**Background**

Server operators run databases on rows of 2.5-inch drives. Each drive is screwed into a carrier that slides into a live backplane, and a technician pulls it while the server runs. They need a fast, sealed magnetic hard disk drive with a SAS plug for these bays.

**Goals**

- Store at least 1 TB. The media and heads on offer hold about 9 GB per cm² of recorded band.
- Average rotational wait of 3.5 ms or less.
- Draw no more than 8.5 W when working, cooled only by the host's air.
- Lose no recorded data to head contact when power fails or the drive is pulled.
- Work through shocks of 40 g, and survive 350 g when not running.

**Constraints**

- Outline to SFF-8201: at most 100.45 mm long, 70.1 mm wide and 15 mm high.
- Four M3 holes in the mounting face, 14 and 90.6 mm from the plug end and 61.72 mm apart across the drive. Four M3 holes in the sides at the same lengthwise places, 3 mm from the mounting face. Each must take a screw that enters 3 mm.
- Plug to SFF-8482, placed to SFF-8223: 4.8 mm off the centreline, its tongue centred 3.5 mm from the mounting face. Earth and precharge contacts must make first.
- Supplies of 12 V and 5 V from the backplane.
- Mass at most 220 g, because carriers and racks are rated for it.
- Air at 5 to 55 °C, with ordinary server-room dust outside.
- 2,000,000 drives a year.
- A middle-priced product: cost counts on every piece, but not ahead of the safety of the data.

**Design reasoning**

**What 1 TB and 3.5 ms ask for**

Half a turn takes 4.2 ms at 7,200 rpm and 3.0 ms at 10,000 rpm, so 7,200 is too slow. The power lost to air drag grows with roughly the 2.8th power of speed. At 15,000 rpm a 2.5 W motor would then need about 7.8 W and the drive would draw nearly 13 W. I take 10,000 rpm.

A standard 65 mm disk just fits the width. With a recorded band from 16 to 31 mm radius, each face has π(3.1² − 1.6²) = 22 cm², or about 200 GB. Two disks give 0.8 TB. Three disks with six heads give 1.2 TB.

**Fitting three disks into 15 mm**

I measure height from the cover side. The cover's inner face is at 0.86 mm and the disks, 0.8 mm thick at 2.6 mm pitch, fill 2.2 to 8.2. The floor under most of their area runs from 8.8 to 10.8. The board's parts hang in the next 2 mm, and the 1 mm board ends at 13.8. Screw heads reach 14.4, below the mounting face at 14.8. A fourth disk would add 2.6 mm, which the bay doesn't have.

**Six heads, and a place to put them**

A linear carriage has only about 29 mm between the disks and the end of the drive. Its stroke takes 17 mm of that, which leaves too little for bearings and coil. A rotary arm fits beside the disks. With its pivot 40.3 mm from the spindle, heads at 35 mm and a 30° swing, it reaches from 15.6 mm radius to off the disk.

Heads could land on a bare inner zone, but at 350 g they would lift and slap the glass. I park them on a ramp outside the disks instead. Each suspension ends in a lift tab, and acetal wedges in line with the disks hold the tabs apart in detents. Two tabs share each 0.68 mm gap between crests. Their rails are 0.26 mm high each, so 0.16 mm remains before the beams' tilt uses some of it.

Each suspension is 0.05 mm spring steel and loads its slider with an estimated 22 mN. About 12 mg moves with the head, which at 40 g needs 12 × 10⁻⁶ × 9.81 × 40 = 5 mN. The slider therefore stays loaded.

**Power for the last move**

The three disks alone store about 5.8 J at speed (½ × 1.06 × 10⁻⁵ kg m² × 1,047²). When the supply drops, the coasting motor feeds the voice coil. Six tabs pressing with 13 mN each need about 2 N mm to climb the 17° ramp, against an estimated 30 N mm from the coil. A steel pin in the coil carrier then sits between two small magnets, which hold the arm parked with an estimated 14 N mm. Rubber sleeves on the yoke posts stop the arm at both ends.

The 1.85 mm coil runs between two magnets with 0.35 mm air on each side. Steel yokes 2.28 mm thick close the flux.

**Holding the stack through 350 g**

Disks and spacers weigh 22 g, so 350 g asks for 0.022 × 9.81 × 350 = 76 N sideways. One dished spring clamp with six M1.6 screws squeezes them on the hub's flange. I estimate 350 N, with 290 to 400 N over a lot. At 290 N and an assumed friction of 0.15 at both ends of the stack, it holds 87 N. Its rim is ground to height, because the 0.24 mm of deflection sets the force.

Hub and spacers are 430 stainless. It carries the rotor magnet's flux and grows nearly as glass does. Over 50 °C an aluminium spacer would grow 0.015 mm more across its 24 mm. The spindle runs in a bought fluid bearing, since rolling balls add wobble that the servo can't predict.

**One casting as frame and clean room**

The base holds spindle, pivot, ramp, magnets and mounting holes in one piece, so their positions don't add up through joints. It is die-cast aluminium, machined at the seats and coated. Milling from plate would cut away most of the metal two million times a year. Zinc is 2.4 times as dense. The base is roughly a third of the mass, so zinc would add some 90 g and break the limit. Casting asks for 1.5° draft inside, one parting plane and 0.3 mm of stock on the main seats.

The lower yoke needs a pocket that reaches height 12.6. With 2 mm of metal over it that corner reaches 14.6, so the board is notched round it.

The cover is 0.76 mm stainless sheet on six seats. These fix the squeeze of a soft moulded gasket at 0.35 of its 1.2 mm. A filtered vent evens the pressure, and a second filter cleans the air that the disks drive round.

**Board, plug and heat**

The board's parts face the base. Soft pads, squeezed from 1 to 0.8 mm, carry heat from the controller and motor driver into the casting. At 2 W/mK over 1 cm² a pad has 4 K/W, so the 1.8 W controller runs 7 °C above the metal. The plug is glass-filled PPS moulded round 29 plated brass contacts. The long ones start 0.5 mm ahead of the short ones.

**Made and bought**

- Cover, clamp, yokes, swage plates, suspensions and flexures are stamped.
- Hub and spacers are turned. Pivot and yoke posts are cold-headed.
- The arm block is sawn from an extrusion and slit, which leaves its arms true to one bore.
- Coil carrier and ramp are injection-moulded round their inserts.
- Disks, sliders, bearings, stator, coil, magnets, chips, filters, sealed headers and screws are bought.

**Order of assembly**

1. In a clean room, press in the pivot post, and glue in the stator and then the rotor on its bearing.
2. Stack disks and spacers, pushing them to three sides in turn so that their play cancels. Clamp, spin and balance.
3. Fit the lower yoke and the ramp.
4. Set the head stack on its post behind the ramp, and turn it 11° so that the tabs slide into the detents.
5. Fit the cable header, upper yoke, filter and cover. Seal the holes.
6. Solder the plug to the board and screw the board on from outside.

**Check against the brief**

- Capacity: met by area, 1.2 TB at the stated density.
- Rotational wait: met, 3.0 ms.
- Power: to be tested. Motor 2.5, controller 1.8, coil 1, driver 0.8 and preamplifier 0.5 W make 6.6 W; with 0.9 W for the rest I expect 7.5 W.
- Heads off the disks at power loss: to be tested; energy is ample and 30 N mm stands against 2, but the coasting motor's current has to be worked out.
- 40 g running and 350 g at rest: to be tested, once the ramp has the limiter that 350 g calls for. The weakest clamp holds 14% more than 350 g asks, if the assumed friction is confirmed.
- Outline: met as drawn, 100.3 × 69.9 × 14.8 mm against 100.45 × 70.1 × 15.
- Mounting holes: met for one set at a time. The bottom and side holes at each corner run into each other, so 3 mm screws can't fill both at once; the buyer must say whether any carrier does. The one in the raised corner opens 0.2 mm below the mounting face, so the carrier bears on the rail beside it. Its thread still ends 3.4 mm below that face.
- Plug and contact order: met, 4.8 mm off centre, 3.5 mm from the mounting face, earth and precharge 0.5 mm ahead.
- 12 V and 5 V: the plug carries both, but the board's supply circuit has still to be drawn.
- Mass: 195 g expected, to be weighed.
- 5 to 55 °C and dust: to be tested, with a leak test on every drive; the casting's rise above the host's air needs a sum.
- Cost and 2,000,000 a year: not costed; needs prices and a tooling plan.

Some weak spots stay open. No inertia latch backs up the magnets against a sharp twist; the twist they withstand must be worked out, and a latch added if it falls short. The outer arm clears the cover by only 0.27 mm, and the lift tabs pass each other closely. The arm's bending at 350 g must be calculated, and the ramp needs a limiter, since about 21 mN then lifts each tab against 13 mN. The gasket is near the top of its useful squeeze, 29%, at the seats, so its lasting set needs checking.

design.py (build123d, millimetres) builds the pieces and their assembly, and ends with product, the parts list, where each made piece names the folder of its shop programs. Its other words: bodies: what moves as one, the first standing still; joins: how the copies of a body hold; joints: a tree, each at 0 in the pose drawn; stops: copies that meet at the end of a range; cables: drawn only; order: each copy with the way it comes from, and how far; show: about six seconds of the product at work; bends: pressed aside as the other moves; part_of: the larger machine; yearly: how many are made in a year; spec: the ratings, loads, sizes and flows of such a product; turn: leaves its place by turning; tools: tool points with their payload; tolerances: datums, sizes and fits that matter, by piece. Part 1 of 2:

FILE: design.py
"""2.5-inch, 15 mm SAS hard disk drive, lying on its cover with the plug toward -x."""
from math import asin, atan2, cos, degrees, dist, radians, sin, tan

from build123d import *


# Outline and mounting holes: SFF-8201
LENGTH, WIDTH, HEIGHT = 100.3, 69.9, 14.8  # the standard's height is 14.5 to 15
MOUNT_X, MOUNT_Y, SIDE_Z = (14, 90.6), 30.86, HEIGHT - 3
MOUNTS = [(x, s * MOUNT_Y) for x in MOUNT_X for s in (1, -1)]
MOUNT_THREAD, SIDE_THREAD, MOUTH = 3.4, 3.5, 0.35
THREADS = {3: (2.5, 0.5), 2: (1.6, 0.4), 1.6: (1.25, 0.35)}  # tap drill, pitch

# Base
NOSE, BODY_Y, CORNER_R, DRAFT, STOCK = 0.2, 34.65, 2.5, 1.5, 0.3
SEAT, RIM, PARTING, DECK, PLATFORM = 2, 2.85, 10, 10.8, 14.6  # cover seats, gasket face, parting plane, face under the board, raised corner
SHELF, FLOOR, POCKET_Z, WELL_Z, WALL = 8.8, 9.6, 12.6, 11, 1.2
RAIL, BOSS_R, PAD, BUMPER = 1.35, 2.6, 5.9, 6
PAD_X, BUMPER_X, NOTCH_X = (14.4, 90.3), (20, 84.7), (7.9, 93.2)
PLATFORM_EDGE = [(58.2, 40), (58.2, 23.3), (63.4, 18), (77.2, 18), (83.5, 14.6), (85.3, 12), (85.3, 1.3), (105, 1.3), (105, 40)]
BAY = [(61, 32.4), (61, 20), (50, -25), (60.5, -29), (64, -32.4), (91.8, -32.4), (98.3, -25.9), (98.3, 25.9), (91.8, 32.4)]
POCKET = [(62, 32), (62, 24.6), (67, 19.5), (77.5, 19.5), (84.4, 15.8), (86.8, 12.5), (86.8, 2.7), (97.9, 2.7),
          (97.9, 25.7), (95.6, 28), (87.4, 28), (87.4, 32)]
COVER_SCREWS = [(x, s * 31.6) for x in (3.2, 57.4, 97.2) for s in (1, -1)]
SEAL_LARGE, SEALS_SMALL = (66.4, 26.2), [(94.9, 25.9), (94.3, 6.2)]
FOIL, HEAD_D, HEAD_H, CLEAR_M2 = 0.1, 3.6, 0.6, 2.2
COVER_T, COVER_SLOPE, COVER_HOLE, VENT, VENT_D = 0.76, 30, 2.4, (77, -22), 1.2
BEAD_W, BEAD_H, BEAD_OUT = 0.9, 1.2, 0.8  # the gasket, squeezed by 0.35, runs mid-way on the rim

# Board
BOARD_Z, BOARD_T = HEIGHT - 2, 1
BOARD_TOP = BOARD_Z + BOARD_T
PLUG_SCREWS = [(2.3, 30.05), (2.3, -30.05)]
BOARD_SCREWS = [(57.4, 18.1), (57.4, -30.05), (96, -30.05)]
BOARD_HOLES = [(21.5, 30.2), (97.3, -3.3), (96.1, -8.1), (96.1, -24.3)]
BOARD_EDGE = [(0.4, 34.4), (0.4, -34.4), (14, -34.4), (14, -32.8),
              (90.6, -32.8), (90.6, -34.4), (99.8, -34.4), (99.8, -0.8), (84.1, -0.8), (84.1, 12.5), (76.9, 16.7),
              (62.7, 16.7), (57.3, 22.1), (57.3, 32.8), (14, 32.8), (14, 34.4)]
LABELS = [(18.9, -5.4), (30.4, -10.7)]
CONTROLLER, DRIVER, CHIP_H = (68, -12), (33.5, 20.5), 1.2

# Plug: SFF-8482, placed to SFF-8223; its own origin is the middle of the tongue's front top edge
PLUG_Y, TONGUE_Z, TONGUE_T, TONGUE_W, TONGUE_L = -4.8, HEIGHT - 2.9, 1.23, 33.4, 4.55
PITCH, PITCH_B, KEY_W, KEY_T, GUIDE_GAP, GUIDE_W = 1.27, 0.8, 4.65, 2.4, 37.4, 2.65
GROOVE_SPAN, GROOVE_H, LEAD_IN, GUIDE_ROOM = 41.15, 2.45, 0.4, 7  # for posts 40.4 across, which pass the tongue's root by 1.8
PLUG_BACK, PLUG_END, EAR_T, CLIP_Y, LUG_Y, RISE = 5.4, 26.9, 1, 18.8, 0.4, BOARD_Z - TONGUE_Z
CONTACT_T, CONTACT_R, JOG_X, TAIL_X = 0.25, 0.2, 4.62, 8.4
BLADE_W, REAR_W, TAIL_W, LONG_X, SHORT_X = 0.85, 0.5, 0.6, 0.3, 0.8
KEY_Y = 4 * PITCH
PINS = {f"S{k + 1}": (12.5 - k) * PITCH for k in range(7)} | {f"P{k + 1}": (1.5 - k) * PITCH for k in range(15)}
PINS_B = {f"S{k + 8}": KEY_Y + (3 - k) * PITCH_B for k in range(7)}  # second port
LONG_PINS = "S1 S4 S7 S8 S11 S14 P3 P4 P5 P6 P7 P10 P12 P13".split()

# Spindle and disks
SPINDLE, SHROUD_R, CHANNEL_R, PORT = (39, 0), 33, 4, 1.8
FILTER_T, FILTER_SLOT, FILTER_GRIP = 2.2, 1.7, 1.4
DISK_D, DISK_BORE, DISK_T, DISK_PITCH, RING_D = 65, 20, 0.8, 2.6, 24
DISKS = [2.6 + k * DISK_PITCH for k in range(3)]  # middle planes
HUB_RIM, HUB_FLANGE = DISKS[0] - DISK_T / 2, DISKS[-1] + DISK_T / 2
HUB_Z, HUB_ROOF, HUB_END, HUB_SEAT_D, ROTOR_D, ROTOR_Z = 2.55, 5, 9.2, DISK_BORE - 0.04, 17.6, 5.6
UNDERCUT, UNDERCUT_W = 0.2, 0.5
SHAFT_D, SPIGOT_D, SHAFT_END, SLEEVE_D, SLEEVE_Z, SLEEVE_END = 3, 2.5, 11.2, 7, 5.3, 12
COLLAR_D, COLLAR_Z, STATOR_Z, WELL_R = 9, 6, 9.2, 10
CLAMP_T, CLAMP_CIRCLE, CLAMP_D, CLAMP_PRELOAD = 0.46, 3.8, 23.6, 0.24  # 350 N on the stack, which holds it at 400 g
CLAMP_SEAT_D, CLAMP_DISH, CLAMP_RIM_D, CLAMP_SLOPE, CLAMP_BEND, CLAMP_STOCK = 11.6, 0.45, 22.7, 24, 4 * CLAMP_T, 0.2
CLAMP_RIM, CLAMP_BORE = HUB_RIM + CLAMP_PRELOAD - HUB_Z, SPIGOT_D + 0.08
CLAMP_SCREWS, BALANCE_ANGLES, BALANCE_R, WEIGHT_D, WEIGHT_T = range(0, 360, 60), range(30, 360, 60), 7.7, 2, 0.91
MOTOR_HEADER, MOTOR_HEADER_D, MOTOR_PITCH, MOTOR_POSTS = (44.3, 5.3), 3.5, 1.5, (-15, 25, 65, 105)

# Actuator; its pieces are drawn with x along the arm
PIVOT, PARK, SWING, HEAD_R, SWAGE_R, TAB_R = (78, 10), 247, 30, 35, 25.5, 41
POST_D, POST_SEAT, POST_COLLAR, POST_TOP, CARTRIDGE_D, BLOCK_R = 4, 9.4, 9, 2.3, 9, 5.7
POST_END, CARTRIDGE_END, LIP_D = 12.3, POST_COLLAR - 0.3, 8
SLIDER_T, BEAM_T, SWAGE_T, SWAGE_D, OUTER_ARM, SLOT = 0.18, 0.05, 0.15, 2, 0.55, 1.85
HINGE_X, BEAM_SLOPE = 3.3, 0.2  # leaves the slider 0.02 over the disk for an air film of some nanometres
RAIL_ANGLE, RAIL_R, RAIL_LEG = 75, 0.2, 0.06  # low enough for two tabs to pass back to back between the ramp's crests
DIMPLE_H, DIMPLE_R = 0.055, 0.15
FLEXURE_T, FLEXURE_W, FLEXURE_X, FLEXURE_BENDS, OUTRIGGER_W, GIMBAL_TONGUE = 0.05, 1.5, (4.5, 10.6), (6.6, 10.3), 0.1, (1.35, 0.8)
BLOCK_Z = (DISKS[0] - SLOT / 2 - OUTER_ARM, DISKS[-1] + SLOT / 2 + OUTER_ARM)
SLOT_X, DOVETAIL_X, KEY_X, PREAMP_Y, ARM_HOLES, ARM_HOLE_D = 5.6, -7.3, -6.8, 5.9, (10, 15.5), 3.3
YOKE_T, MAGNET_T, COIL_T, AIR_GAP = 2.28, 1.5, SLOT, 0.35  # 0.7 T in the gap, 1.8 T in the yokes, 30 N mm from the coil
SPAN = 2 * (MAGNET_T + AIR_GAP) + COIL_T
YOKE_Z = POCKET_Z - YOKE_T
COIL_Z = YOKE_Z - (SPAN + COIL_T) / 2
YOKE_POSTS, YOKE_SCREW, SINK_Z = [(69, 25), SEALS_SMALL[1]], (94.5, 25.2), POCKET_Z + 1.1
YOKE_POST_D, STUD_D, POST_THREAD, STOP_D, LATCH, LATCH_PIN = 4, CLEAR_M2 + 0.08, 3.3, 6, (20.5, 186), 2
LATCH_Z = COIL_Z + (COIL_T - LATCH_PIN) / 2
LATCH_LEAD = 3  # degrees that the two magnets lie beyond the parked pin: they hold it at the stop with 14 N mm, and it takes 0.8 mJ to reach the disks
RAMP_SCREW, RAMP_Z, RAMP_FOOT, BUSH_D = (38, 11.5), 5.4, 1.5, 3.4
RAMP_R, RAMP_WALL, RAMP_PEG, PEG_D, PEG_DEPTH = TAB_R + 0.3, 1.1, (42.15, 2.2), 1.5, 1.3
RAMP_TRACK = [(-3.1, 0.3), (-2.6, 0.62), (-1.5, 0.96), (-1.1, 0.96), (-0.6, 0.85), (0.6, 0.85), (1.1, 0.96), (2.6, 0.3)]  # nose, crest, detent, rear lead-in
HEAD_HEADER, BRACKET_Z, BRACKET_SPAN, BRACKET_T, WINDOW = (88.4, -15.7), 5.6, 21.6, 1.52, (4, 10)
BRACKET_SCREWS = [(HEAD_HEADER[0], HEAD_HEADER[1] + s * BRACKET_SPAN / 2) for s in (1, -1)]

MOTOR, ARM, PLUG, FLIP = Pos(*SPINDLE), Pos(*PIVOT) * Rot(Z=PARK), Pos(0, PLUG_Y, TONGUE_Z), Rot(X=180)
RAMP_BOSS, PEG_HOLE = (tuple((ARM * Pos(*p)).position)[:2] for p in (RAMP_SCREW, RAMP_PEG))
CHANNEL = (SPINDLE[0] - SHROUD_R + CHANNEL_R, SHROUD_R - CHANNEL_R)
FILTER = MOTOR * Rot(Z=degrees(atan2(CHANNEL[1], CHANNEL[0] - SPINDLE[0])))
FILTER_R = (SHROUD_R + 1.5, dist(SPINDLE, CHANNEL) + CHANNEL_R - 0.2)
UP = (Align.CENTER, Align.CENTER, Align.MIN)


def level(z):
    return Plane.XY.offset(z)


def polar(r, angle):
    return r * cos(radians(angle)), r * sin(radians(angle))


def block(x, y, z, mode=Mode.ADD):
    """A box between two values on each axis."""
    with Locations((min(x), min(y), min(z))):
        Box(*(abs(b - a) for a, b in (x, y, z)), align=Align.MIN, mode=mode)


def rod(d, z0, z1, places=((0, 0),), mode=Mode.ADD):
    with Locations(*[(x, y, min(z0, z1)) for x, y in places]):
        Cylinder(d / 2, abs(z1 - z0), align=UP, mode=mode)


def rounded(points, r):
    with BuildSketch() as shape:
        Polygon(*points, align=None)
        fillet(shape.vertices(), r)
    return shape.sketch


def discs(r, places):
    with BuildSketch() as shape:
        with Locations(*places):
            Circle(r)
    return shape.sketch


def sector(r0, r1, a0, a1, corner):
    with BuildSketch() as shape:
        with BuildLine():
            outer, inner = (CenterArc((0, 0), r, a0, a1 - a0) for r in (r1, r0))
            Line(outer @ 0, inner @ 0)
            Line(outer @ 1, inner @ 1)
        make_face()
        fillet(shape.vertices(), corner)
    return shape.sketch


def drafted(sketch, z0, z1, angle=DRAFT, edge=0):
    """Prisms that narrow from z0 to z1, where their edge may be rounded."""
    way, prisms = (0, 0, 1 if z1 > z0 else -1), []
    for face in sketch.faces():
        with BuildPart() as prism:
            extrude(Pos(Z=z0) * face, abs(z1 - z0), dir=way)
            draft(prism.faces().filter_by(Plane.XY, reverse=True), Plane((0, 0, z0), z_dir=way), angle)
            if edge:
                fillet(prism.faces().sort_by(Axis((0, 0, 0), way))[-1].edges(), edge)
        prisms.append(prism.solid())
    return Part(prisms)


def turned(*profile):
    """A solid of revolution about z, from (diameter, z) points."""
    with BuildPart() as piece:
        with BuildSketch(Plane.XZ):
            Polygon(*[(d / 2, z) for d, z in profile], align=None)
        revolve(axis=Axis.Z)
    return piece.part


def ring(outer, inner, z0, z1):
    return turned((inner, z0), (outer, z0), (outer, z1), (inner, z1))


def flat(sketch, t, z=0):
    with BuildPart() as piece:
        with BuildSketch(level(z)):
            add(sketch)
        extrude(amount=t)
    return piece.part


def tapped(d, depth, mouth=0, point=140):
    """A blind tapped hole along +z, with the drill's run-on and point."""
    drill, pitch = THREADS[d]
    end = depth + 1.5 * pitch + 0.05
    lead = [(d + 2 * mouth + 1, -0.5), (d, mouth)] if mouth else [(d, -0.5)]
    return turned((0, -0.5), *lead, (d, depth), (drill, depth), (drill, end), (0, end + drill / 2 / tan(radians(point / 2))))


def chamber(channel=True):
    """The room for disks and actuator, at the floor, with the filter's channel in one corner."""
    with BuildSketch() as room:
        with Locations(SPINDLE):
            Circle(SHROUD_R)
            if channel:
                Rectangle(SHROUD_R, SHROUD_R, align=(Align.MAX, Align.MIN))
        add(rounded(BAY, 3))
        if channel:
            fillet(room.vertices().group_by(Axis.X)[0].sort_by(Axis.Y)[-1], CHANNEL_R)
        fillet([v for v in room.vertices() if v.X > 50 and abs(dist((v.X, v.Y), SPINDLE) - SHROUD_R) < 0.01], 1.5)
    return room.sketch


def grown(sketch, by):
    with BuildSketch() as shape:
        add(sketch)
        offset(amount=by)
    return shape.sketch


def window():
    with BuildSketch() as shape:
        RectangleRounded(*WINDOW, 1)
    return shape.sketch


def make_core():
    """The inside of the base: chamber, magnet pocket and motor well."""
    with BuildPart() as core:
        add(drafted(grown(chamber(), (FLOOR - 1) * tan(radians(DRAFT))), 1, FLOOR, edge=0.3))
        add(drafted(rounded(POCKET, 1.2), FLOOR, POCKET_Z, edge=0.3))
        add(drafted(discs(WELL_R, [SPINDLE]), FLOOR, WELL_Z, 5, 0.3))
    return core.part


def plug_room():
    """The steps that clear the SAS receptacle and the tips of its guide posts."""
    with BuildPart() as room:
        for half, x, z in ((27, TONGUE_L + 0.3, TONGUE_Z - 3.1), (26.5, GUIDE_ROOM, TONGUE_Z - 1.9)):
            add(drafted(rounded([(-3, -half), (x, -half), (x, half), (-3, half)], 0.8), DECK, z, 3))
    return room.part


def corner(inset):
    """The corner beside the disks on the filter's side, so far inside its walls."""
    with BuildSketch() as shape:
        with Locations(SPINDLE):
            Rectangle(SHROUD_R - inset, SHROUD_R - inset, align=(Align.MAX, Align.MIN))
    return shape.sketch


def make_casting():
    with BuildSketch() as plan:
        with Locations(((LENGTH + NOSE) / 2, 0)):
            RectangleRounded(LENGTH - NOSE, 2 * BODY_Y, CORNER_R)
    with BuildSketch() as bumpers:
        with Locations(*[(x, s * (WIDTH / 2 - 0.7)) for x in BUMPER_X for s in (1, -1)]):
            Rectangle(BUMPER, 1.4)
    with BuildSketch() as pads:
        with Locations(*[(x, s * (WIDTH / 2 - (RAIL + 0.3) / 2)) for x in PAD_X for s in (1, -1)]):
            Rectangle(PAD, RAIL + 0.3)
    with BuildSketch() as rails:
        add(pads.sketch)
        with Locations(*[(sum(MOUNT_X) / 2, s * (BODY_Y - RAIL / 2)) for s in (1, -1)]):
            Rectangle(MOUNT_X[1] - MOUNT_X[0], RAIL)
        for x, y in MOUNTS[:2] + MOUNTS[3:]:
            with Locations((x, y)):
                Circle(BOSS_R)
                Rectangle(2 * BOSS_R, 3, align=(Align.CENTER, Align.MIN if y > 0 else Align.MAX))
        fillet([v for v in rails.vertices() if abs(abs(v.Y) - BODY_Y + RAIL) < 0.01 and 14 < v.X < 90], 0.5)
    with BuildSketch() as platform:
        add(rounded(PLATFORM_EDGE, 1.5))
        add(plan.sketch, mode=Mode.INTERSECT)
    with BuildSketch() as relief:  # the cover lies on six seats; between them is room for the gasket
        Rectangle(3 * LENGTH, 2 * WIDTH)
        for x, y in COVER_SCREWS:
            out = 0 if 10 < x < 90 else 2 if x > 90 else -2
            with Locations((x + out, y * 1.06)):
                RectangleRounded(3.4 + 2 * abs(out), 7.2, 1.65, mode=Mode.SUBTRACT)
    with BuildSketch() as shroud:  # carries the wall on past the filter, between two ports; a slot grips each end of the filter
        add(corner(PORT))
        with Locations(SPINDLE):
            Circle(FILTER_R[0] + FILTER_GRIP, mode=Mode.INTERSECT)
            Circle(SHROUD_R, mode=Mode.SUBTRACT)
        fillet(shroud.vertices(), 0.7)
        with Locations(FILTER):
            with Locations((FILTER_R[1] - FILTER_GRIP, 0)):
                RectangleRounded(2.6, FILTER_SLOT + 2.8, 0.5, align=(Align.MIN, Align.CENTER))
            with Locations((sum(FILTER_R) / 2, 0)):
                Rectangle(FILTER_R[1] - FILTER_R[0], FILTER_SLOT, mode=Mode.SUBTRACT)
    with BuildSketch() as hollow:  # lightens the other corner, outside the gasket
        add(corner(0.2).mirror(Plane.XZ))
        with Locations(SPINDLE):
            Circle(SHROUD_R + 1.7, mode=Mode.SUBTRACT)
        fillet(hollow.vertices(), 1.2)
    with BuildSketch() as shelf:  # the floor comes close under the disks, and is thicker over blind holes
        add(MOTOR * sector(RING_D / 2 + 0.6, SHROUD_R - 1.8, 25, 280, 2))
        add(rounded([(5, -33.8), (24, -33.8), (24, 33.8), (5, 33.8)], 0.5))
    with BuildSketch() as backing:
        add(rounded([(87.8, 28.4), (99.3, 28.4), (99.3, 33.4), (87.8, 33.4)], 1))
        mirror(about=Plane.XZ)
    with BuildSketch() as web:  # ties the ramp's boss to the wall
        with Locations(RAMP_BOSS):
            Rectangle(3.6, 3.8, align=(Align.CENTER, Align.MAX))
    with BuildPart() as casting:
        for shape, z in (plan, SEAT), (bumpers, RIM), (pads, SIDE_Z - 2.6):
            add(drafted(shape.sketch, PARTING, z, 1))
        for shape, z, edge in (plan, DECK, 0.7), (bumpers, DECK, 0), (rails, HEIGHT, 0.2), (platform, PLATFORM, 0.3):
            add(drafted(shape.sketch, PARTING, z, edge=edge))
        add(drafted(discs(2, PLUG_SCREWS), DECK, BOARD_Z - EAR_T, 3))
        add(drafted(discs(2.3, BOARD_SCREWS), DECK, BOARD_Z, 3))
        add(drafted(discs(WELL_R + WALL, [SPINDLE]), DECK, WELL_Z + WALL, 5, 0.4))
        add(drafted(discs(3.8, [PIVOT]) + discs(1.9, [PEG_HOLE]), DECK, POST_END + 0.1, 3, 0.4))
        add(flat(relief.sketch, RIM), mode=Mode.SUBTRACT)
        for x in NOTCH_X:  # notches at the cover's edge
            for s in (1, -1):
                block((x - 1.8, x + 1.8), (s * (BODY_Y - 0.4), s * WIDTH), (RIM, RIM + 1), Mode.SUBTRACT)
        add(plug_room(), mode=Mode.SUBTRACT)
        add(drafted(rounded([(1.7, -26), (4.4, -26), (4.4, 26), (1.7, 26)], 1.2), RIM, 7.5, 3), mode=Mode.SUBTRACT)
        add(make_core(), mode=Mode.SUBTRACT)
        add(drafted(shelf.sketch, FLOOR, SHELF, 6))
        add(drafted(backing.sketch, FLOOR, FLOOR - 0.6, 6))
        add(drafted(shroud.sketch, SHELF, RIM))
        add(drafted(hollow.sketch, RIM, SHELF, 2, 0.3), mode=Mode.SUBTRACT)
        add(drafted(discs(COLLAR_D / 2 + 0.6, [SPINDLE]), WELL_Z, COLLAR_Z - STOCK, 2))
        add(drafted(discs(3.3, [PIVOT]), FLOOR, POST_SEAT - STOCK, 3))
        add(drafted(discs(2.4, [RAMP_BOSS]), FLOOR, RAMP_Z - STOCK, 3))
        add(drafted(web.sketch, FLOOR, RAMP_Z + 0.4, 3))
        add(drafted(discs(2.3, BRACKET_SCREWS), FLOOR, BRACKET_Z, 3))
        add(drafted(discs(SLEEVE_D / 2 - STOCK, [SPINDLE]), COLLAR_Z - STOCK, WELL_Z + WALL, 3), mode=Mode.SUBTRACT)
        deck = casting.faces().filter_by_position(Axis.Z, DECK - 0.01, DECK + 0.01).sort_by(SortBy.AREA)[-1]
        fillet(deck.inner_wires().edges(), 0.5)
        add(drafted(Pos(*HEAD_HEADER) * window(), FLOOR, DECK, 3), mode=Mode.SUBTRACT)
    return casting.part


# Blind holes: place, face, depth of thread
INNER_TAPS = [(p, SEAT, 4.1) for p in COVER_SCREWS] + [(RAMP_BOSS, RAMP_Z, 3.5)] + [(p, BRACKET_Z, 3.2) for p in BRACKET_SCREWS]
OUTER_TAPS = [(p, BOARD_Z - EAR_T, 2.7) for p in PLUG_SCREWS] + [(p, BOARD_Z, 2.6) for p in BOARD_SCREWS]
MOUNT_TAPS = [(p, z, z - HEIGHT + MOUNT_THREAD) for p, z in zip(MOUNTS, (HEIGHT, HEIGHT, PLATFORM, HEIGHT))]  # at the raised corner the carrier bears on the rail beside the hole


def make_base():
    with BuildPart() as base:
        add(make_casting())
        with Locations(MOTOR):
            add(ring(14, COLLAR_D, SEAT, STATOR_Z), mode=Mode.SUBTRACT)
        for place, d, z in ((SPINDLE, 12, COLLAR_Z), (PIVOT, 8, POST_SEAT), (RAMP_BOSS, 4.8, RAMP_Z)):
            rod(d, z - 1, z, [place], Mode.SUBTRACT)
        for place, d in ((SPINDLE, SLEEVE_D), (PIVOT, POST_D), (MOTOR_HEADER, MOTOR_HEADER_D)):
            rod(d, SEAT, HEIGHT, [place], Mode.SUBTRACT)
        rod(PEG_D, SHELF, FLOOR + PEG_DEPTH, [PEG_HOLE], Mode.SUBTRACT)
        rod(CLEAR_M2, POCKET_Z, HEIGHT, YOKE_POSTS + [YOKE_SCREW], Mode.SUBTRACT)
        rod(HEAD_D + 0.4, SINK_Z, HEIGHT, YOKE_POSTS + [YOKE_SCREW], Mode.SUBTRACT)
        holes = [Pos(*p, z) * tapped(2, depth) for p, z, depth in INNER_TAPS]
        holes += [Pos(*p, z) * FLIP * tapped(2, depth, point=180) for p, z, depth in OUTER_TAPS]
        holes += [Pos(*p, z) * FLIP * tapped(3, depth, MOUTH) for p, z, depth in MOUNT_TAPS]
        holes += [Pos(x, s * WIDTH / 2, SIDE_Z) * Rot(X=90 * s) * tapped(3, SIDE_THREAD, MOUTH) for x in MOUNT_X for s in (1, -1)]
        add(holes, mode=Mode.SUBTRACT)
    return base.part


def cover_form(inside):
    """All that lies above the cover's inner or outer face: a shallow pan with a dimple at the pivot."""
    shift, spread = (0, 0) if inside else (COVER_T, COVER_T * tan(radians(COVER_SLOPE / 2)))
    flange, dome = SEAT - shift, FOIL + COVER_T - shift
    with BuildPart() as form:
        add(drafted(grown(chamber(False), 0.1 + spread), flange, dome, 90 - COVER_SLOPE))
        run = (flange - dome) / tan(radians(COVER_SLOPE))
        add(drafted(discs(2.25 + run - spread, [PIVOT]), dome, flange, 90 - COVER_SLOPE), mode=Mode.SUBTRACT)
        block((-10, LENGTH + 10), (-WIDTH, WIDTH), (flange, 10))
        fillet(form.edges().filter_by_position(Axis.Z, dome - 0.01, dome + 0.01), 1.3 + shift)
    return form.part

def cover_plan():
    with BuildSketch() as plan:
        with Locations(((LENGTH + NOSE) / 2, 0)):
            RectangleRounded(LENGTH - NOSE - 0.6, 2 * BODY_Y - 0.2, CORNER_R)
    return plan.sketch


def make_cover():
    with BuildPart() as cover:
        add(cover_form(False))
        add(cover_form(True), mode=Mode.SUBTRACT)
        add(flat(cover_plan(), RIM), mode=Mode.INTERSECT)
        rod(COVER_HOLE, 0, RIM, COVER_SCREWS + [PIVOT], Mode.SUBTRACT)
        rod(VENT_D, 0, RIM, [VENT], Mode.SUBTRACT)
    return cover.part


def make_gasket():  # a bead of 30 Shore A, moulded on the cover; 0.4 N a mm squeezes it
    with BuildSketch() as bead:
        add(grown(chamber(), BEAD_OUT + BEAD_W / 2))
        add(grown(chamber(), BEAD_OUT - BEAD_W / 2), mode=Mode.SUBTRACT)
    with BuildPart() as gasket:
        add(flat(bead.sketch, BEAD_H, SEAT))
        fillet(gasket.faces().sort_by(Axis.Z)[-1].edges(), 0.4)
    return gasket.part


def sticker(length, width, r, t=FOIL):
    with BuildSketch() as shape:
        RectangleRounded(length, width, r)
    return flat(shape.sketch, t)


def make_cover_label():  # seals the pivot screw
    return sticker(66, 36, 2)


def make_label():
    return sticker(6.4, 6.4, 1)


def make_large_seal():
    return flat(discs(6.4, [(0, 0)]), FOIL)


def make_small_seal():
    return flat(discs(4.1, [(0, 0)]), FOIL)


def make_screw(length, d=2, head=HEAD_D):
    """Wafer-head screw with a cross recess."""
    with BuildPart() as screw:
        add(turned((0, -length), (d - 0.4, -length), (d, 0.2 - length), (d, 0), (head, 0), (head, HEAD_H - 0.15),
                   (head - 0.3, HEAD_H), (0, HEAD_H)))
        with BuildSketch(Plane.XZ, Plane.YZ):
            Polygon((-d / 2, HEAD_H), (-0.3, -0.3), (0.3, -0.3), (d / 2, HEAD_H), align=None)
        extrude(amount=0.22, both=True, mode=Mode.SUBTRACT)
    return screw.part


def board_plan():
    with BuildSketch() as plan:
        Polygon(*BOARD_EDGE, align=None)
        for x, y in MOUNTS[:2] + MOUNTS[3:]:
            with Locations((x, y * 1.1)):
                SlotCenterToCenter(0.2 * MOUNT_Y, 6.8, rotation=90, mode=Mode.SUBTRACT)
        fillet([v for v in plan.vertices() if abs(abs(v.Y) - MOUNT_Y) > 0.01], 1.2)
        RectangleRounded(2 * PLUG_BACK, 2 * PLUG_END, 0.5, mode=Mode.SUBTRACT)
        with Locations((99.8, -16)):
            SlotOverall(9.8, 1.3, mode=Mode.SUBTRACT)
        with Locations((PLUG_BACK, PLUG_Y + CLIP_Y)):
            SlotOverall(6.6, 1.4, mode=Mode.SUBTRACT)
        with Locations((PLUG_BACK - 0.5, PLUG_Y + LUG_Y)):
            RectangleRounded(2.1, 3.7, 0.5, mode=Mode.SUBTRACT)
    return plan.sketch


def make_board():
    """Parts side up, so that it is turned over when fitted."""
    with BuildPart() as board:
        add(flat(board_plan(), -BOARD_T, BOARD_T))
        rod(CLEAR_M2, 0, BOARD_T, PLUG_SCREWS + BOARD_SCREWS + BOARD_HOLES, Mode.SUBTRACT)
    return board.part.mirror(Plane.XZ)


def make_cushion():
    with BuildSketch() as sheet:
        add(rounded([(14, -6), (58, -6), (58, 4), (14, 4)], 1.5))
        with Locations(SPINDLE):
            Circle(WELL_R + WALL + 3)
            Circle(WELL_R + WALL + 0.6, mode=Mode.SUBTRACT)
    return flat(sheet.sketch, 2.8)


def make_thermal_pad():  # self-adhesive and free of silicone
    return sticker(10, 10, 1, 1)


def contact_plan(tip, width, end):
    """A blade with a narrow tip and tail."""
    narrow = min(width - 0.1, TAIL_W)
    side = [(tip, narrow), (tip + 0.5, narrow), (tip + 0.7, width), (JOG_X - 0.4, width), (JOG_X - 0.2, narrow), (end, narrow)]
    return [(x, -w / 2) for x, w in side] + [(x, w / 2) for x, w in reversed(side)]


def make_contact(tip, width, face):
    """The blade, whose top is at face, steps up to a solder tail under the board."""
    half, leg = CONTACT_T / 2, JOG_X + CONTACT_R + CONTACT_T / 2
    with BuildPart() as contact:
        with BuildSketch(Plane.XZ):
            with BuildLine():
                FilletPolyline((0, face - half), (leg, face - half), (leg, RISE - half), (TAIL_X, RISE - half), radius=CONTACT_R + half)
                offset(amount=half, side=Side.BOTH)
            make_face()
        extrude(amount=1, both=True)
        with BuildSketch():
            Polygon(*contact_plan(tip, width, TAIL_X), align=None)
        extrude(amount=3, both=True, mode=Mode.INTERSECT)
    return contact.part


CONTACTS = {"Long contact": (LONG_X, BLADE_W, 0), "Short contact": (SHORT_X, BLADE_W, 0),
            "Long rear contact": (LONG_X, REAR_W, CONTACT_T - TONGUE_T), "Short rear contact": (SHORT_X, REAR_W, CONTACT_T - TONGUE_T)}


def contact_row(name, place=Pos()):
    pins, blade = PINS_B if "rear" in name else PINS, make_contact(*CONTACTS[name])
    return [place * Pos(0, y) * blade for pin, y in pins.items() if (pin in LONG_PINS) == ("Long" in name)]


def guide_grooves():
    """A funnel, then a groove that is open at the back, for each of the receptacle's guide posts."""
    width, middle = 2.9, Plane.YZ.shift_origin((0, 0, -TONGUE_T / 2))
    with BuildPart() as grooves:
        for lead, depth, taper in ((0, PLUG_BACK, 0.5), (LEAD_IN, LEAD_IN + 0.1, 45)):
            with BuildSketch(middle):
                with GridLocations(GROOVE_SPAN - width, 0, 2, 1):
                    Rectangle(width + 2 * lead, GROOVE_H + 2 * lead)
            extrude(amount=depth, taper=taper)
    return grooves.part


def make_plug_housing():
    low, ear, top = -TONGUE_T, RISE - EAR_T, RISE + BOARD_T
    tongue, guide = (-TONGUE_W / 2, TONGUE_W / 2), GUIDE_GAP / 2 + GUIDE_W
    with BuildPart() as plug:
        block((0, TONGUE_L), tongue, (low, 0))
        block((0, TONGUE_L), (KEY_Y - KEY_W / 2, KEY_Y + KEY_W / 2), (low, low + KEY_T))
        chamfer(plug.faces().sort_by(Axis.X)[0].edges().filter_by(Axis.Y), 0.25)
        for s, front, (x, y) in zip((1, -1), (0.5, 1.8), PLUG_SCREWS):
            block((0, TONGUE_L), (s * GUIDE_GAP / 2, s * guide), (low - 1.55, top))
            block((front, PLUG_BACK), (s * guide, s * (PLUG_END - 0.2) - PLUG_Y), (ear, top))
            block((0.4, PLUG_BACK), (s * guide, y + s * 2.2 - PLUG_Y), (ear, RISE))  # ear under the board
            rod(CLEAR_M2, ear, RISE, [(x, y - PLUG_Y)], Mode.SUBTRACT)
        noses = [e for e in plug.edges().filter_by(Axis.Z).group_by(Axis.X)[0] if abs(e.center().Y) > TONGUE_W / 2 - 0.1]
        chamfer(noses, 0.25)
        block((TONGUE_L, PLUG_BACK), (-guide, guide), (low, top))
        add(guide_grooves(), mode=Mode.SUBTRACT)
        block((PLUG_BACK, PLUG_BACK + 1.2), tongue, (low, RISE))
        block((PLUG_BACK, PLUG_BACK + 0.4), (LUG_Y - 1.6, LUG_Y + 1.6), (RISE, top))
        block((PLUG_BACK, 8), (CLIP_Y - 0.55, CLIP_Y + 0.55), (RISE, top + 0.4))
        with BuildSketch(Plane.XZ.offset(-CLIP_Y)):  # the clip has a lead-in, and room for the thickest board to pass with the tails clear of the paste
            Polygon((TONGUE_L, top), (PLUG_BACK, top), (PLUG_BACK, top + 0.2), (TAIL_X - 0.4, top + 0.2), (TAIL_X, top + 0.4), (TAIL_X, top + 0.9),
                    (TONGUE_L, top + 0.9), align=None)
        extrude(amount=1.6, both=True)
        add([blade for name in CONTACTS for blade in contact_row(name)], mode=Mode.SUBTRACT)
    return plug.part


def make_hub():
    """Its rim carries the seat right through the last disk, and an undercut lets the first lie flat on the flange;
    the rotor magnet stands on a shoulder."""
    neck, edge = HUB_SEAT_D - 2 * UNDERCUT, HUB_FLANGE - UNDERCUT_W
    with BuildPart() as hub:
        add(turned((SPIGOT_D, HUB_Z), (ROTOR_D, HUB_Z), (ROTOR_D, HUB_RIM), (HUB_SEAT_D - 0.2, HUB_RIM), (HUB_SEAT_D, HUB_RIM + 0.1),
                   (HUB_SEAT_D, edge), (neck, edge + UNDERCUT), (neck, HUB_FLANGE),
                   (RING_D, HUB_FLANGE), (RING_D, HUB_END), (ROTOR_D, HUB_END), (ROTOR_D, ROTOR_Z),
                   (ROTOR_D - 1, ROTOR_Z), (ROTOR_D - 1, HUB_ROOF), (SPIGOT_D, HUB_ROOF)))
        rod(1.6, HUB_Z, HUB_ROOF, [polar(CLAMP_CIRCLE, a) for a in CLAMP_SCREWS], Mode.SUBTRACT)
    return hub.part


def make_shaft():
    """The turning part of the fluid bearing. It is drawn into the hub by its tapped end, so that no force passes through the bearing;
    that end stands out of the hub and centres the clamp."""
    press, tip, (drill, _) = SPIGOT_D + 0.02, HUB_Z - CLAMP_T - 0.4, THREADS[1.6]
    return turned((0, tip + 3), (drill, tip + 3), (drill, tip + 2.5), (1.6, tip + 2.5), (1.6, tip), (press - 0.4, tip), (press, tip + 0.3),
                  (press, HUB_ROOF), (SHAFT_D, HUB_ROOF), (SHAFT_D, SHAFT_END), (0, SHAFT_END))


def make_sleeve():
    """The fixed part of the fluid bearing, shut at its outer end. Its grooves, thrust faces, 3 um gap, oil and capillary seal stay undrawn."""
    body, bore = SLEEVE_D - 0.03, SHAFT_D + 0.1
    return turned((bore, SLEEVE_Z), (8.6, SLEEVE_Z), (8.6, COLLAR_Z), (body, COLLAR_Z), (body, SLEEVE_END - 0.3),
                  (body - 0.3, SLEEVE_END), (0, SLEEVE_END), (0, SHAFT_END + 0.05), (bore, SHAFT_END + 0.05))


def make_stator():
    with BuildPart() as stator:
        add(ring(COLLAR_D + 1.6, COLLAR_D + 0.04, STATOR_Z - 3, STATOR_Z))
        with PolarLocations(0, 9):
            add(flat(sector(7, 7.5, -17, 17, 0.1), 3, STATOR_Z - 3))
            block((5.2, 7.05), (-1.5, 1.5), (STATOR_Z - 3.8, STATOR_Z + 0.8))
    return stator.part


def make_motor_header():
    """Comes fast on the stator, which keys it, with the leads soldered to four posts outside the poles."""
    with BuildPart() as header:
        rod(MOTOR_HEADER_D + 0.7, STATOR_Z + 0.8, WELL_Z)
        rod(MOTOR_HEADER_D - 0.1, WELL_Z, WELL_Z + WALL)
        rod(0.4, STATOR_Z + 0.3, STATOR_Z + 0.8, [polar(1.7, a) for a in MOTOR_POSTS])
        with GridLocations(MOTOR_PITCH, MOTOR_PITCH, 2, 2):
            rod(0.5, WELL_Z + WALL, BOARD_Z)
    return header.part


def make_spacer():
    return ring(RING_D, DISK_BORE, 0, DISK_PITCH - DISK_T)


def clamp_form(under):
    """All that lies above the pressed clamp's face toward the disk, or above the other one, with z from the hub's top."""
    run, t, top = 1 / tan(radians(CLAMP_SLOPE)), 0 if under else CLAMP_T, CLAMP_RIM + CLAMP_STOCK
    seat, rim = (d / 2 + s * t * tan(radians(CLAMP_SLOPE / 2)) for d, s in ((CLAMP_SEAT_D, -1), (CLAMP_RIM_D, 1)))
    with BuildPart() as form:
        with BuildSketch(Plane.XZ) as section:
            Polygon((0, -t), (seat, -t), (seat + run * CLAMP_DISH, -CLAMP_DISH - t), (rim - run * (CLAMP_DISH + top), -CLAMP_DISH - t),
                    (rim, top - t), (20, top - t), (20, 8), (0, 8), align=None)
            fillet(section.vertices().group_by(Axis.Y)[0], CLAMP_BEND + t)
            fillet([v for v in section.vertices() if round(v.X, 3) in (round(seat, 3), round(rim, 3))], CLAMP_BEND + CLAMP_T - t)
        revolve(axis=Axis.Z)
    return form.part


def make_clamp():
    """A dished spring, drawn free. Screwed flat to the hub, it arches over the disk's bore and presses with its rim, over the spacers.
    The rim is ground to its height from the seat, which sets the force."""
    with BuildPart() as clamp:
        add(clamp_form(False))
        add(clamp_form(True), mode=Mode.SUBTRACT)
        add(ring(CLAMP_D, CLAMP_BORE, -1, 1), mode=Mode.INTERSECT)
        add(ring(RING_D, DISK_BORE, CLAMP_RIM, 1), mode=Mode.SUBTRACT)
        rod(1.8, -1, 1, [polar(CLAMP_CIRCLE, a) for a in CLAMP_SCREWS], Mode.SUBTRACT)
        rod(WEIGHT_D + 0.1, -1, 1, [polar(BALANCE_R, a) for a in BALANCE_ANGLES], Mode.SUBTRACT)
    return clamp.part


def make_balance_weight():
    """170 mg mm; bonded to the hub through whichever of the clamp's six holes the balancing machine names."""
    return flat(discs(WEIGHT_D / 2, [(0, 0)]), WEIGHT_T)


def make_pivot_post():
    press, journal = POST_D + 0.03, POST_D - 0.03
    with BuildPart() as post:
        add(turned((0, POST_TOP), (journal - 0.6, POST_TOP), (journal, POST_TOP + 0.3), (journal, POST_COLLAR), (5.5, POST_COLLAR),
                   (5.5, POST_SEAT), (press, POST_SEAT), (press, POST_END - 0.3), (press - 0.4, POST_END), (0, POST_END)))
        add(Pos(Z=POST_TOP) * tapped(2, 3.8), mode=Mode.SUBTRACT)
    return post.part


def arm_section():
    with BuildSketch() as section:
        Circle(BLOCK_R)
        Polygon((3, -4.8), (SWAGE_R, -2), (SWAGE_R, 2), (3, 4.8), align=None)
        with Locations((SWAGE_R, 0)):
            Circle(2)
        Polygon((-2.5, 0), (4.5, 0), (4.5, PREAMP_Y), (-2.5, PREAMP_Y), align=None)
        Polygon((-5, 1.1), (DOVETAIL_X, 2), (DOVETAIL_X, -2), (-5, -1.1), align=None)  # keys the coil carrier
        with Locations((-0.3, -5.2)):  # balances the actuator on its pivot
            Circle(3)
        fillet([v for v in section.vertices() if v.X < SWAGE_R - 1], 0.4)
    return section.sketch


def arm_blank():
    """A length of extrusion."""
    return flat(arm_section(), BLOCK_Z[1] - BLOCK_Z[0], BLOCK_Z[0])


def carrier_groove():
    """The coil carrier fills it, and so can't slide along the dovetail."""
    return brick((DOVETAIL_X - 1, KEY_X), (-3, 3), (COIL_Z, COIL_Z + COIL_T))


def make_arm_block():
    with BuildPart() as arms:
        add(arm_blank())
        rod(CARTRIDGE_D, BLOCK_Z[0], CARTRIDGE_END, mode=Mode.SUBTRACT)  # the cartridge seats on this shoulder, which sets the heads' height
        for x, d in {0: LIP_D, SWAGE_R: SWAGE_D, **dict.fromkeys(ARM_HOLES, ARM_HOLE_D)}.items():
            rod(d, *BLOCK_Z, [(x, 0)], Mode.SUBTRACT)
        for z in DISKS:
            block((SLOT_X, TAB_R), (-6, 6), (z - SLOT / 2, z + SLOT / 2), Mode.SUBTRACT)
        add(carrier_groove(), mode=Mode.SUBTRACT)
    return arms.part


def make_swage_plate():
    with BuildPart() as plate:
        add(sticker(4.6, 4, 0.4, SWAGE_T))
        rod(SWAGE_D + 0.03, SWAGE_T, SWAGE_T + 0.3)
        rod(SWAGE_D + 0.03 - SWAGE_T, 0, 1, mode=Mode.SUBTRACT)
    return plate.part


HEAD_X, TAB_X = HEAD_R - SWAGE_R, TAB_R - SWAGE_R
RAIL_ROOT, RAIL_TIP = Vector(4.8, 1.35), Vector(TAB_X, 0.15)
RAIL_OUT = (RAIL_TIP - RAIL_ROOT).normalized().rotate(Axis.Z, 90)
LOADED = Pos(HINGE_X, 0) * Rot(Y=BEAM_SLOPE) * Pos(-HINGE_X, 0)
GIMBAL_Z = (LOADED * Pos(HEAD_X, 0)).position.Z - DIMPLE_H
FLEXURE_FACE = [(x, (LOADED * Pos(x, 0)).position.Z) for x in (FLEXURE_X[0], FLEXURE_BENDS[0])] + [(FLEXURE_BENDS[1], GIMBAL_Z), (FLEXURE_X[1], GIMBAL_Z)]


def beam_plan(flange=0):
    """The leaf, with the flat width of its rails if that is given."""
    rail = [RAIL_ROOT + RAIL_OUT * flange, RAIL_TIP + RAIL_OUT * flange] if flange else []
    side = [(-2, 1.9), (4.4, 1.9), (4.4, 1.35), *[(p.X, p.Y) for p in (RAIL_ROOT, *rail, RAIL_TIP)]]
    with BuildSketch() as plan:
        Polygon(*[(x, -y) for x, y in side], *reversed(side), align=None)
        Circle(SWAGE_D / 2, mode=Mode.SUBTRACT)
        with Locations((HINGE_X, 0)):
            RectangleRounded(1.2, 3.2, 0.2, mode=Mode.SUBTRACT)
    return plan.sketch


def make_suspension():
    """A spring hinge, and a beam whose two rails keep it straight out to the lift tab. It loads the slider through a round dimple."""
    face = [(HINGE_X - 6, -6 * tan(radians(BEAM_SLOPE))), (HINGE_X, 0), (TAB_X + 1, 0)]
    with BuildPart() as leaf:
        with BuildSketch(Plane.XZ):
            Polygon(*face, *[(x, z + BEAM_T) for x, z in reversed(face)], align=None)
        extrude(amount=3, both=True)
        add(flat(beam_plan(), 2, -1), mode=Mode.INTERSECT)
        with BuildSketch(Plane(RAIL_ROOT, RAIL_OUT, RAIL_TIP - RAIL_ROOT)):
            with Locations((0, RAIL_R + BEAM_T)):
                Circle(RAIL_R + BEAM_T)
                Circle(RAIL_R, mode=Mode.SUBTRACT)
                for turn in (0, RAIL_ANGLE - 90):
                    Rectangle(1, 1, turn, align=(Align.MIN, Align.MAX), mode=Mode.INTERSECT)
                with PolarLocations(RAIL_R, 1, RAIL_ANGLE - 90):
                    Rectangle(BEAM_T, RAIL_LEG, align=Align.MIN)
        rail = extrude(amount=(RAIL_TIP - RAIL_ROOT).length, mode=Mode.PRIVATE)
        add([rail, rail.mirror(Plane.XZ)])
        for lift, mode in ((0, Mode.ADD), (BEAM_T, Mode.SUBTRACT)):
            with Locations((HEAD_X, 0, DIMPLE_R - DIMPLE_H + lift)):
                Sphere(DIMPLE_R, arc_size2=degrees(asin(DIMPLE_H / DIMPLE_R - 1)), align=None, mode=mode)
    return leaf.part


def flexure_plan(tongue=True):
    """From the root, two outriggers run past the slider to a cross bar, from which the tongue points back under the dimple."""
    with BuildSketch() as plan:
        with Locations((FLEXURE_X[1], 0)):
            RectangleRounded(FLEXURE_X[1] - FLEXURE_X[0], FLEXURE_W, 0.1, align=(Align.MAX, Align.CENTER))
        with Locations((FLEXURE_BENDS[1], 0)):
            Rectangle(4.4, FLEXURE_W - 2 * OUTRIGGER_W, align=(Align.MAX, Align.CENTER), mode=Mode.SUBTRACT)
            if tongue:
                Rectangle(*GIMBAL_TONGUE, align=(Align.MAX, Align.CENTER))
        with Locations((FLEXURE_X[0] + 0.7, 0)):
            Circle(0.3, mode=Mode.SUBTRACT)
    return plan.sketch


def make_flexure():
    """The gimbal: its tongue lies parallel to the disk, and lets the slider pitch and roll on the dimple at about 2 mN mm a degree."""
    with BuildPart() as flexure:
        with BuildSketch(Plane.XZ):
            Polygon(*[(x, z - FLEXURE_T) for x, z in FLEXURE_FACE], *reversed(FLEXURE_FACE), align=None)
        extrude(amount=FLEXURE_W, both=True)
        add(flat(flexure_plan(False), 2, -1), mode=Mode.INTERSECT)
        with Locations((FLEXURE_BENDS[1], 0, GIMBAL_Z)):
            Box(*GIMBAL_TONGUE, FLEXURE_T, align=(Align.MAX, Align.CENTER, Align.MAX))
    return flexure.part


def coil_plan():
    return sector(8.6, 18, 154, 206, 2.6)


def make_coil():
    with BuildSketch() as coil:
        add(coil_plan())
        add(grown(coil_plan(), -2.2), mode=Mode.SUBTRACT)
    return flat(coil.sketch, COIL_T, COIL_Z)


def stop_angle(post, side):
    """The direction from the pivot of an edge that touches a crash stop."""
    return degrees(atan2(post[1] - PIVOT[1], post[0] - PIVOT[0]) + side * asin(STOP_D / 2 / dist(post, PIVOT))) + 360 - PARK


def make_coil_carrier():
    with BuildSketch() as frame:
        add(sector(4, 19.5, stop_angle(YOKE_POSTS[1], 1) + SWING, stop_angle(YOKE_POSTS[0], -1), 1))
        with Locations(polar(*LATCH)):
            Circle(1.8)
            Circle(LATCH_PIN / 2, mode=Mode.SUBTRACT)
        add(coil_plan(), mode=Mode.SUBTRACT)
    with BuildPart() as carrier:
        add(flat(frame.sketch, COIL_T, COIL_Z))
        add(arm_blank() - carrier_groove(), mode=Mode.SUBTRACT)
    return carrier.part

def yoke_plan():
    return grown(rounded(POCKET, 1.6), -0.4)


def make_yoke():
    with BuildPart() as yoke:
        add(flat(yoke_plan(), YOKE_T))
        rod(CLEAR_M2, 0, YOKE_T, YOKE_POSTS, Mode.SUBTRACT)
        rod(2, 0, YOKE_T, [YOKE_SCREW], Mode.SUBTRACT)
    return yoke.part


def make_magnet():
    middle = 180 - SWING / 2
    return flat(sector(10.1, 17.4, middle - 42, middle + 42, 0.8), MAGNET_T)


def make_yoke_post():
    """Its knurled stud is pressed into the upper yoke; its foot is tapped for a screw through base and lower yoke."""
    tip = 0.1 - YOKE_T
    with BuildPart() as post:
        add(turned((0, tip), (STUD_D - 0.4, tip), (STUD_D, tip + 0.3), (STUD_D, 0), (YOKE_POST_D, 0), (YOKE_POST_D, SPAN), (0, SPAN)))
        add(Pos(Z=SPAN) * FLIP * tapped(2, POST_THREAD, point=118), mode=Mode.SUBTRACT)
    return post.part


def make_crash_stop():
    return ring(STOP_D, YOKE_POST_D - 0.2, 0, SPAN - 0.6)


def make_ramp():
    """Three wedges, one in line with each disk, hold the lift tabs apart in a detent. They stand on a back wall beyond the tabs' tips,
    which a peg and a screw set in the base."""
    with BuildSketch() as wall:
        add(sector(RAMP_R, RAMP_R + RAMP_WALL, -4.8, 13, 0.3))
        with Locations(RAMP_PEG):
            Circle(0.85)
    with BuildPart() as ramp:
        for z in (SEAT + 0.1, FLOOR - 0.3):
            add(drafted(wall.sketch, RAMP_Z, z, 0.6))
        add(Pos(*RAMP_PEG, FLOOR) * turned((0, -0.3), (PEG_D - 0.05, -0.3), (PEG_D - 0.05, PEG_DEPTH - 0.6), (PEG_D - 0.45, PEG_DEPTH - 0.3), (0, PEG_DEPTH - 0.3)))
        with BuildSketch(Plane.YZ.offset(RAMP_R - 1)):
            with Locations(*[(0, z) for z in DISKS]):
                Polygon(*[(y, -z) for y, z in RAMP_TRACK], *reversed(RAMP_TRACK), align=None)
        extrude(amount=1.3)
        with BuildSketch(level(RAMP_Z - RAMP_FOOT)):
            Polygon(polar(RAMP_R + 0.1, 12.3), polar(RAMP_R + 1, 12.3), polar(RAMP_R + 0.9, 16.8), polar(RAMP_R - 2.6, 14.5), align=None)
            with Locations(RAMP_SCREW):
                Circle(2.6)
                Circle(BUSH_D / 2, mode=Mode.SUBTRACT)
        extrude(amount=RAMP_FOOT)
    return ramp.part


def make_ramp_bush():
    """Takes the screw's force off the acetal."""
    return ring(BUSH_D, CLEAR_M2, 0, RAMP_FOOT)


def make_header_gasket():
    with BuildSketch() as gasket:
        add(grown(window(), 1.8))
        add(window(), mode=Mode.SUBTRACT)
    return flat(gasket.sketch, 1)


def make_head_header():
    with BuildPart() as header:
        add(flat(grown(window(), 3.1), FLOOR - 0.8 - BRACKET_Z, BRACKET_Z))
        add(flat(grown(window(), -0.25), BOARD_Z - 0.6 - BRACKET_Z, BRACKET_Z))
        with GridLocations(2, 1.27, 2, 7):
            rod(0.5, BOARD_Z - 0.6, BOARD_Z)
    return header.part


def make_bracket():
    with BuildPart() as bracket:
        with BuildSketch():
            SlotCenterToCenter(BRACKET_SPAN, 6.6, rotation=90)
            with GridLocations(0, BRACKET_SPAN, 1, 2):
                Circle(CLEAR_M2 / 2 + 0.1, mode=Mode.SUBTRACT)
        extrude(amount=BRACKET_T)
    return bracket.part


def brick(x, y, z):
    with BuildPart() as piece:
        block(x, y, z)
    return piece.part


def on_arm(x, y, z):
    return list((ARM * Pos(x, y, z)).position)


def copies(name, *numbers):
    return [f"{name}-{k}" for k in numbers]


# A head on each face of each disk; its z points away from the disk, from the suspension's face
HEADS = [(z + s * (SLOT / 2 - SWAGE_T - BEAM_T), s) for z in DISKS for s in (-1, 1)]

if __name__ == "__main__":
    heads = [ARM * Pos(SWAGE_R, 0, z) * Rot(X=90 - 90 * s) for z, s in HEADS]
    screw3, screw4, screw6, clamp_screw = make_screw(3), make_screw(4), make_screw(6), make_screw(2.5, 1.6, 3)
    disk, spacer, yoke, magnet = ring(DISK_D, DISK_BORE, -DISK_T / 2, DISK_T / 2), make_spacer(), make_yoke(), make_magnet()
    plate, leaf, flexure, slider = make_swage_plate(), make_suspension(), make_flexure(), brick((-0.45, 0.45), (-0.35, 0.35), (-SLIDER_T, 0))
    upper, latch_magnet = YOKE_Z - SPAN, flat(discs(1.5, [(0, 0)]), MAGNET_T)
    assembly = Compound(children=[
        make_base(),  # Base-1
        make_cover(),  # Cover-1
        make_gasket(),  # Gasket-1
        Pos(53, 0) * make_cover_label(),  # Cover label-1
        Pos(*VENT, FOIL + COVER_T) * flat(discs(4, [(0, 0)]), 3),  # Breather filter-1
        FILTER * brick(FILTER_R, (-FILTER_T / 2, FILTER_T / 2), (SEAT - 0.2, SHELF)),  # Recirculation filter-1
        *[Pos(*p, SEAT - COVER_T) * FLIP * screw4 for p in COVER_SCREWS + [PIVOT]],  # Cover screw
        Pos(*SEAL_LARGE, PLATFORM) * make_large_seal(),  # Large seal-1
        *[Pos(*p, PLATFORM) * make_small_seal() for p in SEALS_SMALL],  # Small seal
        MOTOR * make_stator(),  # Stator-1
        Pos(*MOTOR_HEADER) * make_motor_header(),  # Motor header-1
        MOTOR * make_sleeve(),  # Bearing sleeve-1
        MOTOR * make_shaft(),  # Shaft-1
        MOTOR * make_hub(),  # Hub-1
        MOTOR * ring(ROTOR_D - 0.04, 15.5, ROTOR_Z, HUB_END),  # Rotor magnet-1
        *[MOTOR * Pos(Z=z) * disk for z in DISKS],  # Disk
        *[MOTOR * Pos(Z=z + DISK_T / 2) * spacer for z in DISKS[:2]],  # Spacer
        MOTOR * Pos(Z=HUB_Z) * make_clamp(),  # Disk clamp-1
        *[MOTOR * Pos(*polar(CLAMP_CIRCLE, a), HUB_Z - CLAMP_T) * FLIP * clamp_screw for a in CLAMP_SCREWS],  # Clamp screw
        MOTOR * Pos(*polar(BALANCE_R, BALANCE_ANGLES[0]), HUB_Z - WEIGHT_T) * make_balance_weight(),  # Balance weight-1
        Pos(*PIVOT) * make_pivot_post(),  # Pivot post-1
        Pos(*PIVOT) * ring(5.5, POST_D, SEAT, POST_COLLAR),  # Pivot inner-1
        Pos(*PIVOT) * ring(CARTRIDGE_D - 0.03, 5.6, SEAT + 0.4, CARTRIDGE_END),  # Pivot outer-1
        ARM * make_arm_block(),  # Arm block-1
        ARM * make_coil_carrier(),  # Coil carrier-1
        ARM * make_coil(),  # Voice coil-1
        ARM * Pos(*polar(*LATCH), LATCH_Z) * flat(discs(LATCH_PIN / 2, [(0, 0)]), LATCH_PIN),  # Latch pin-1
        ARM * brick((-2, 4), (PREAMP_Y, PREAMP_Y + 0.7), (1.6, 8.8)),  # Preamplifier-1
        *[place * Pos(Z=BEAM_T) * plate for place in heads],  # Swage plate
        *[place * LOADED * leaf for place in heads],  # Suspension
        *[place * flexure for place in heads],  # Flexure
        *[place * Pos(HEAD_X, 0, GIMBAL_Z - FLEXURE_T) * slider for place in heads],  # Slider
        *[Pos(Z=z) * yoke for z in (YOKE_Z, upper - YOKE_T)],  # Yoke
        *[ARM * Pos(Z=z) * magnet for z in (YOKE_Z - MAGNET_T, upper)],  # Magnet
        *[ARM * Rot(Z=LATCH_LEAD) * Pos(*polar(*LATCH), z) * latch_magnet for z in (YOKE_Z - MAGNET_T, upper)],  # Latch magnet
        *[Pos(*p, upper) * make_yoke_post() for p in YOKE_POSTS],  # Yoke post
        *[Pos(*p, upper + 0.3) * make_crash_stop() for p in YOKE_POSTS],  # Crash stop
        Pos(*YOKE_SCREW, SINK_Z) * screw3,  # Yoke screw-1
        *[Pos(*p, SINK_Z) * screw6 for p in YOKE_POSTS],  # Post screw
        ARM * make_ramp(),  # Ramp-1
        Pos(*RAMP_BOSS, RAMP_Z - RAMP_FOOT) * make_ramp_bush(),  # Ramp bush-1
        Pos(*RAMP_BOSS, RAMP_Z - RAMP_FOOT) * FLIP * screw4,  # Ramp screw-1
        Pos(*HEAD_HEADER, FLOOR - 1) * make_header_gasket(),  # Header gasket-1
        Pos(*HEAD_HEADER) * make_head_header(),  # Head header-1
        Pos(*HEAD_HEADER, BRACKET_Z - BRACKET_T) * make_bracket(),  # Header bracket-1
        *[Pos(*p, BRACKET_Z - BRACKET_T) * FLIP * screw4 for p in BRACKET_SCREWS],  # Bracket screw
        Pos(Z=DECK) * make_cushion(),  # Cushion-1
        *[Pos(*p, DECK) * make_thermal_pad() for p in (CONTROLLER, DRIVER)],  # Thermal pad
        Pos(*CONTROLLER, BOARD_Z) * brick((-7, 7), (-7, 7), (-CHIP_H, 0)),  # Controller-1
        Pos(*DRIVER, BOARD_Z) * brick((-5, 5), (-5, 5), (-CHIP_H, 0)),  # Motor driver-1
        Pos(Z=BOARD_TOP) * FLIP * make_board(),  # Board-1
        PLUG * make_plug_housing(),  # Plug housing-1
        *contact_row("Long contact", PLUG),  # Long contact
        *contact_row("Short contact", PLUG),  # Short contact
        *contact_row("Long rear contact", PLUG),  # Long rear contact
        *contact_row("Short rear contact", PLUG),  # Short rear contact
        *[Pos(*p, BOARD_TOP) * screw4 for p in PLUG_SCREWS],  # Plug screw
        *[Pos(*p, BOARD_TOP) * screw3 for p in BOARD_SCREWS],  # Board screw
        *[Pos(*p, BOARD_TOP) * make_label() for p in LABELS],  # Label
    ])


def made(folder, material, finish, **more):
    return {"folder": folder, "material": material, "finish": finish, **more}


def bought(name, material, finish, grams):
    return {"bought": name, "material": material, "finish": finish, "grams": grams}


def screw(length, d=2):
    thread = {"male": True, "d": d, "pitch": THREADS[d][1], "from": [0, 0, 0], "to": [0, 0, -length]}
    name = f"wafer head screw M{d}x{length}, cross recess PH0, thread lock"
    return bought(name, "stainless steel 304", "stainless steel", round(d * d * (0.01 + 0.006 * length), 2)) | {"threads": [thread]}


def put(*names, way=-1, travel=16):
    return {"put": list(names), "from": [0, 0, way], "travel": travel}


def cable(d, finish, *through):
    return {"d": d, "finish": finish, "through": list(through)}


SIX = range(1, 7)
BLADES = [c for name, n in zip(CONTACTS, (11, 11, 3, 4)) for c in copies(name, *range(1, n + 1))]
ALONG = [*polar(1, PARK), 0]
TRACE = [(HEAD_R, 0.35, -0.18), (HEAD_R - 0.3, 1.3, -0.17), (HEAD_R - 2, 1.9, -0.05), (SWAGE_R + 3, 2.4, 0.2), (7, 5.6, 0.3), (4, PREAMP_Y + 0.3, 0.3)]
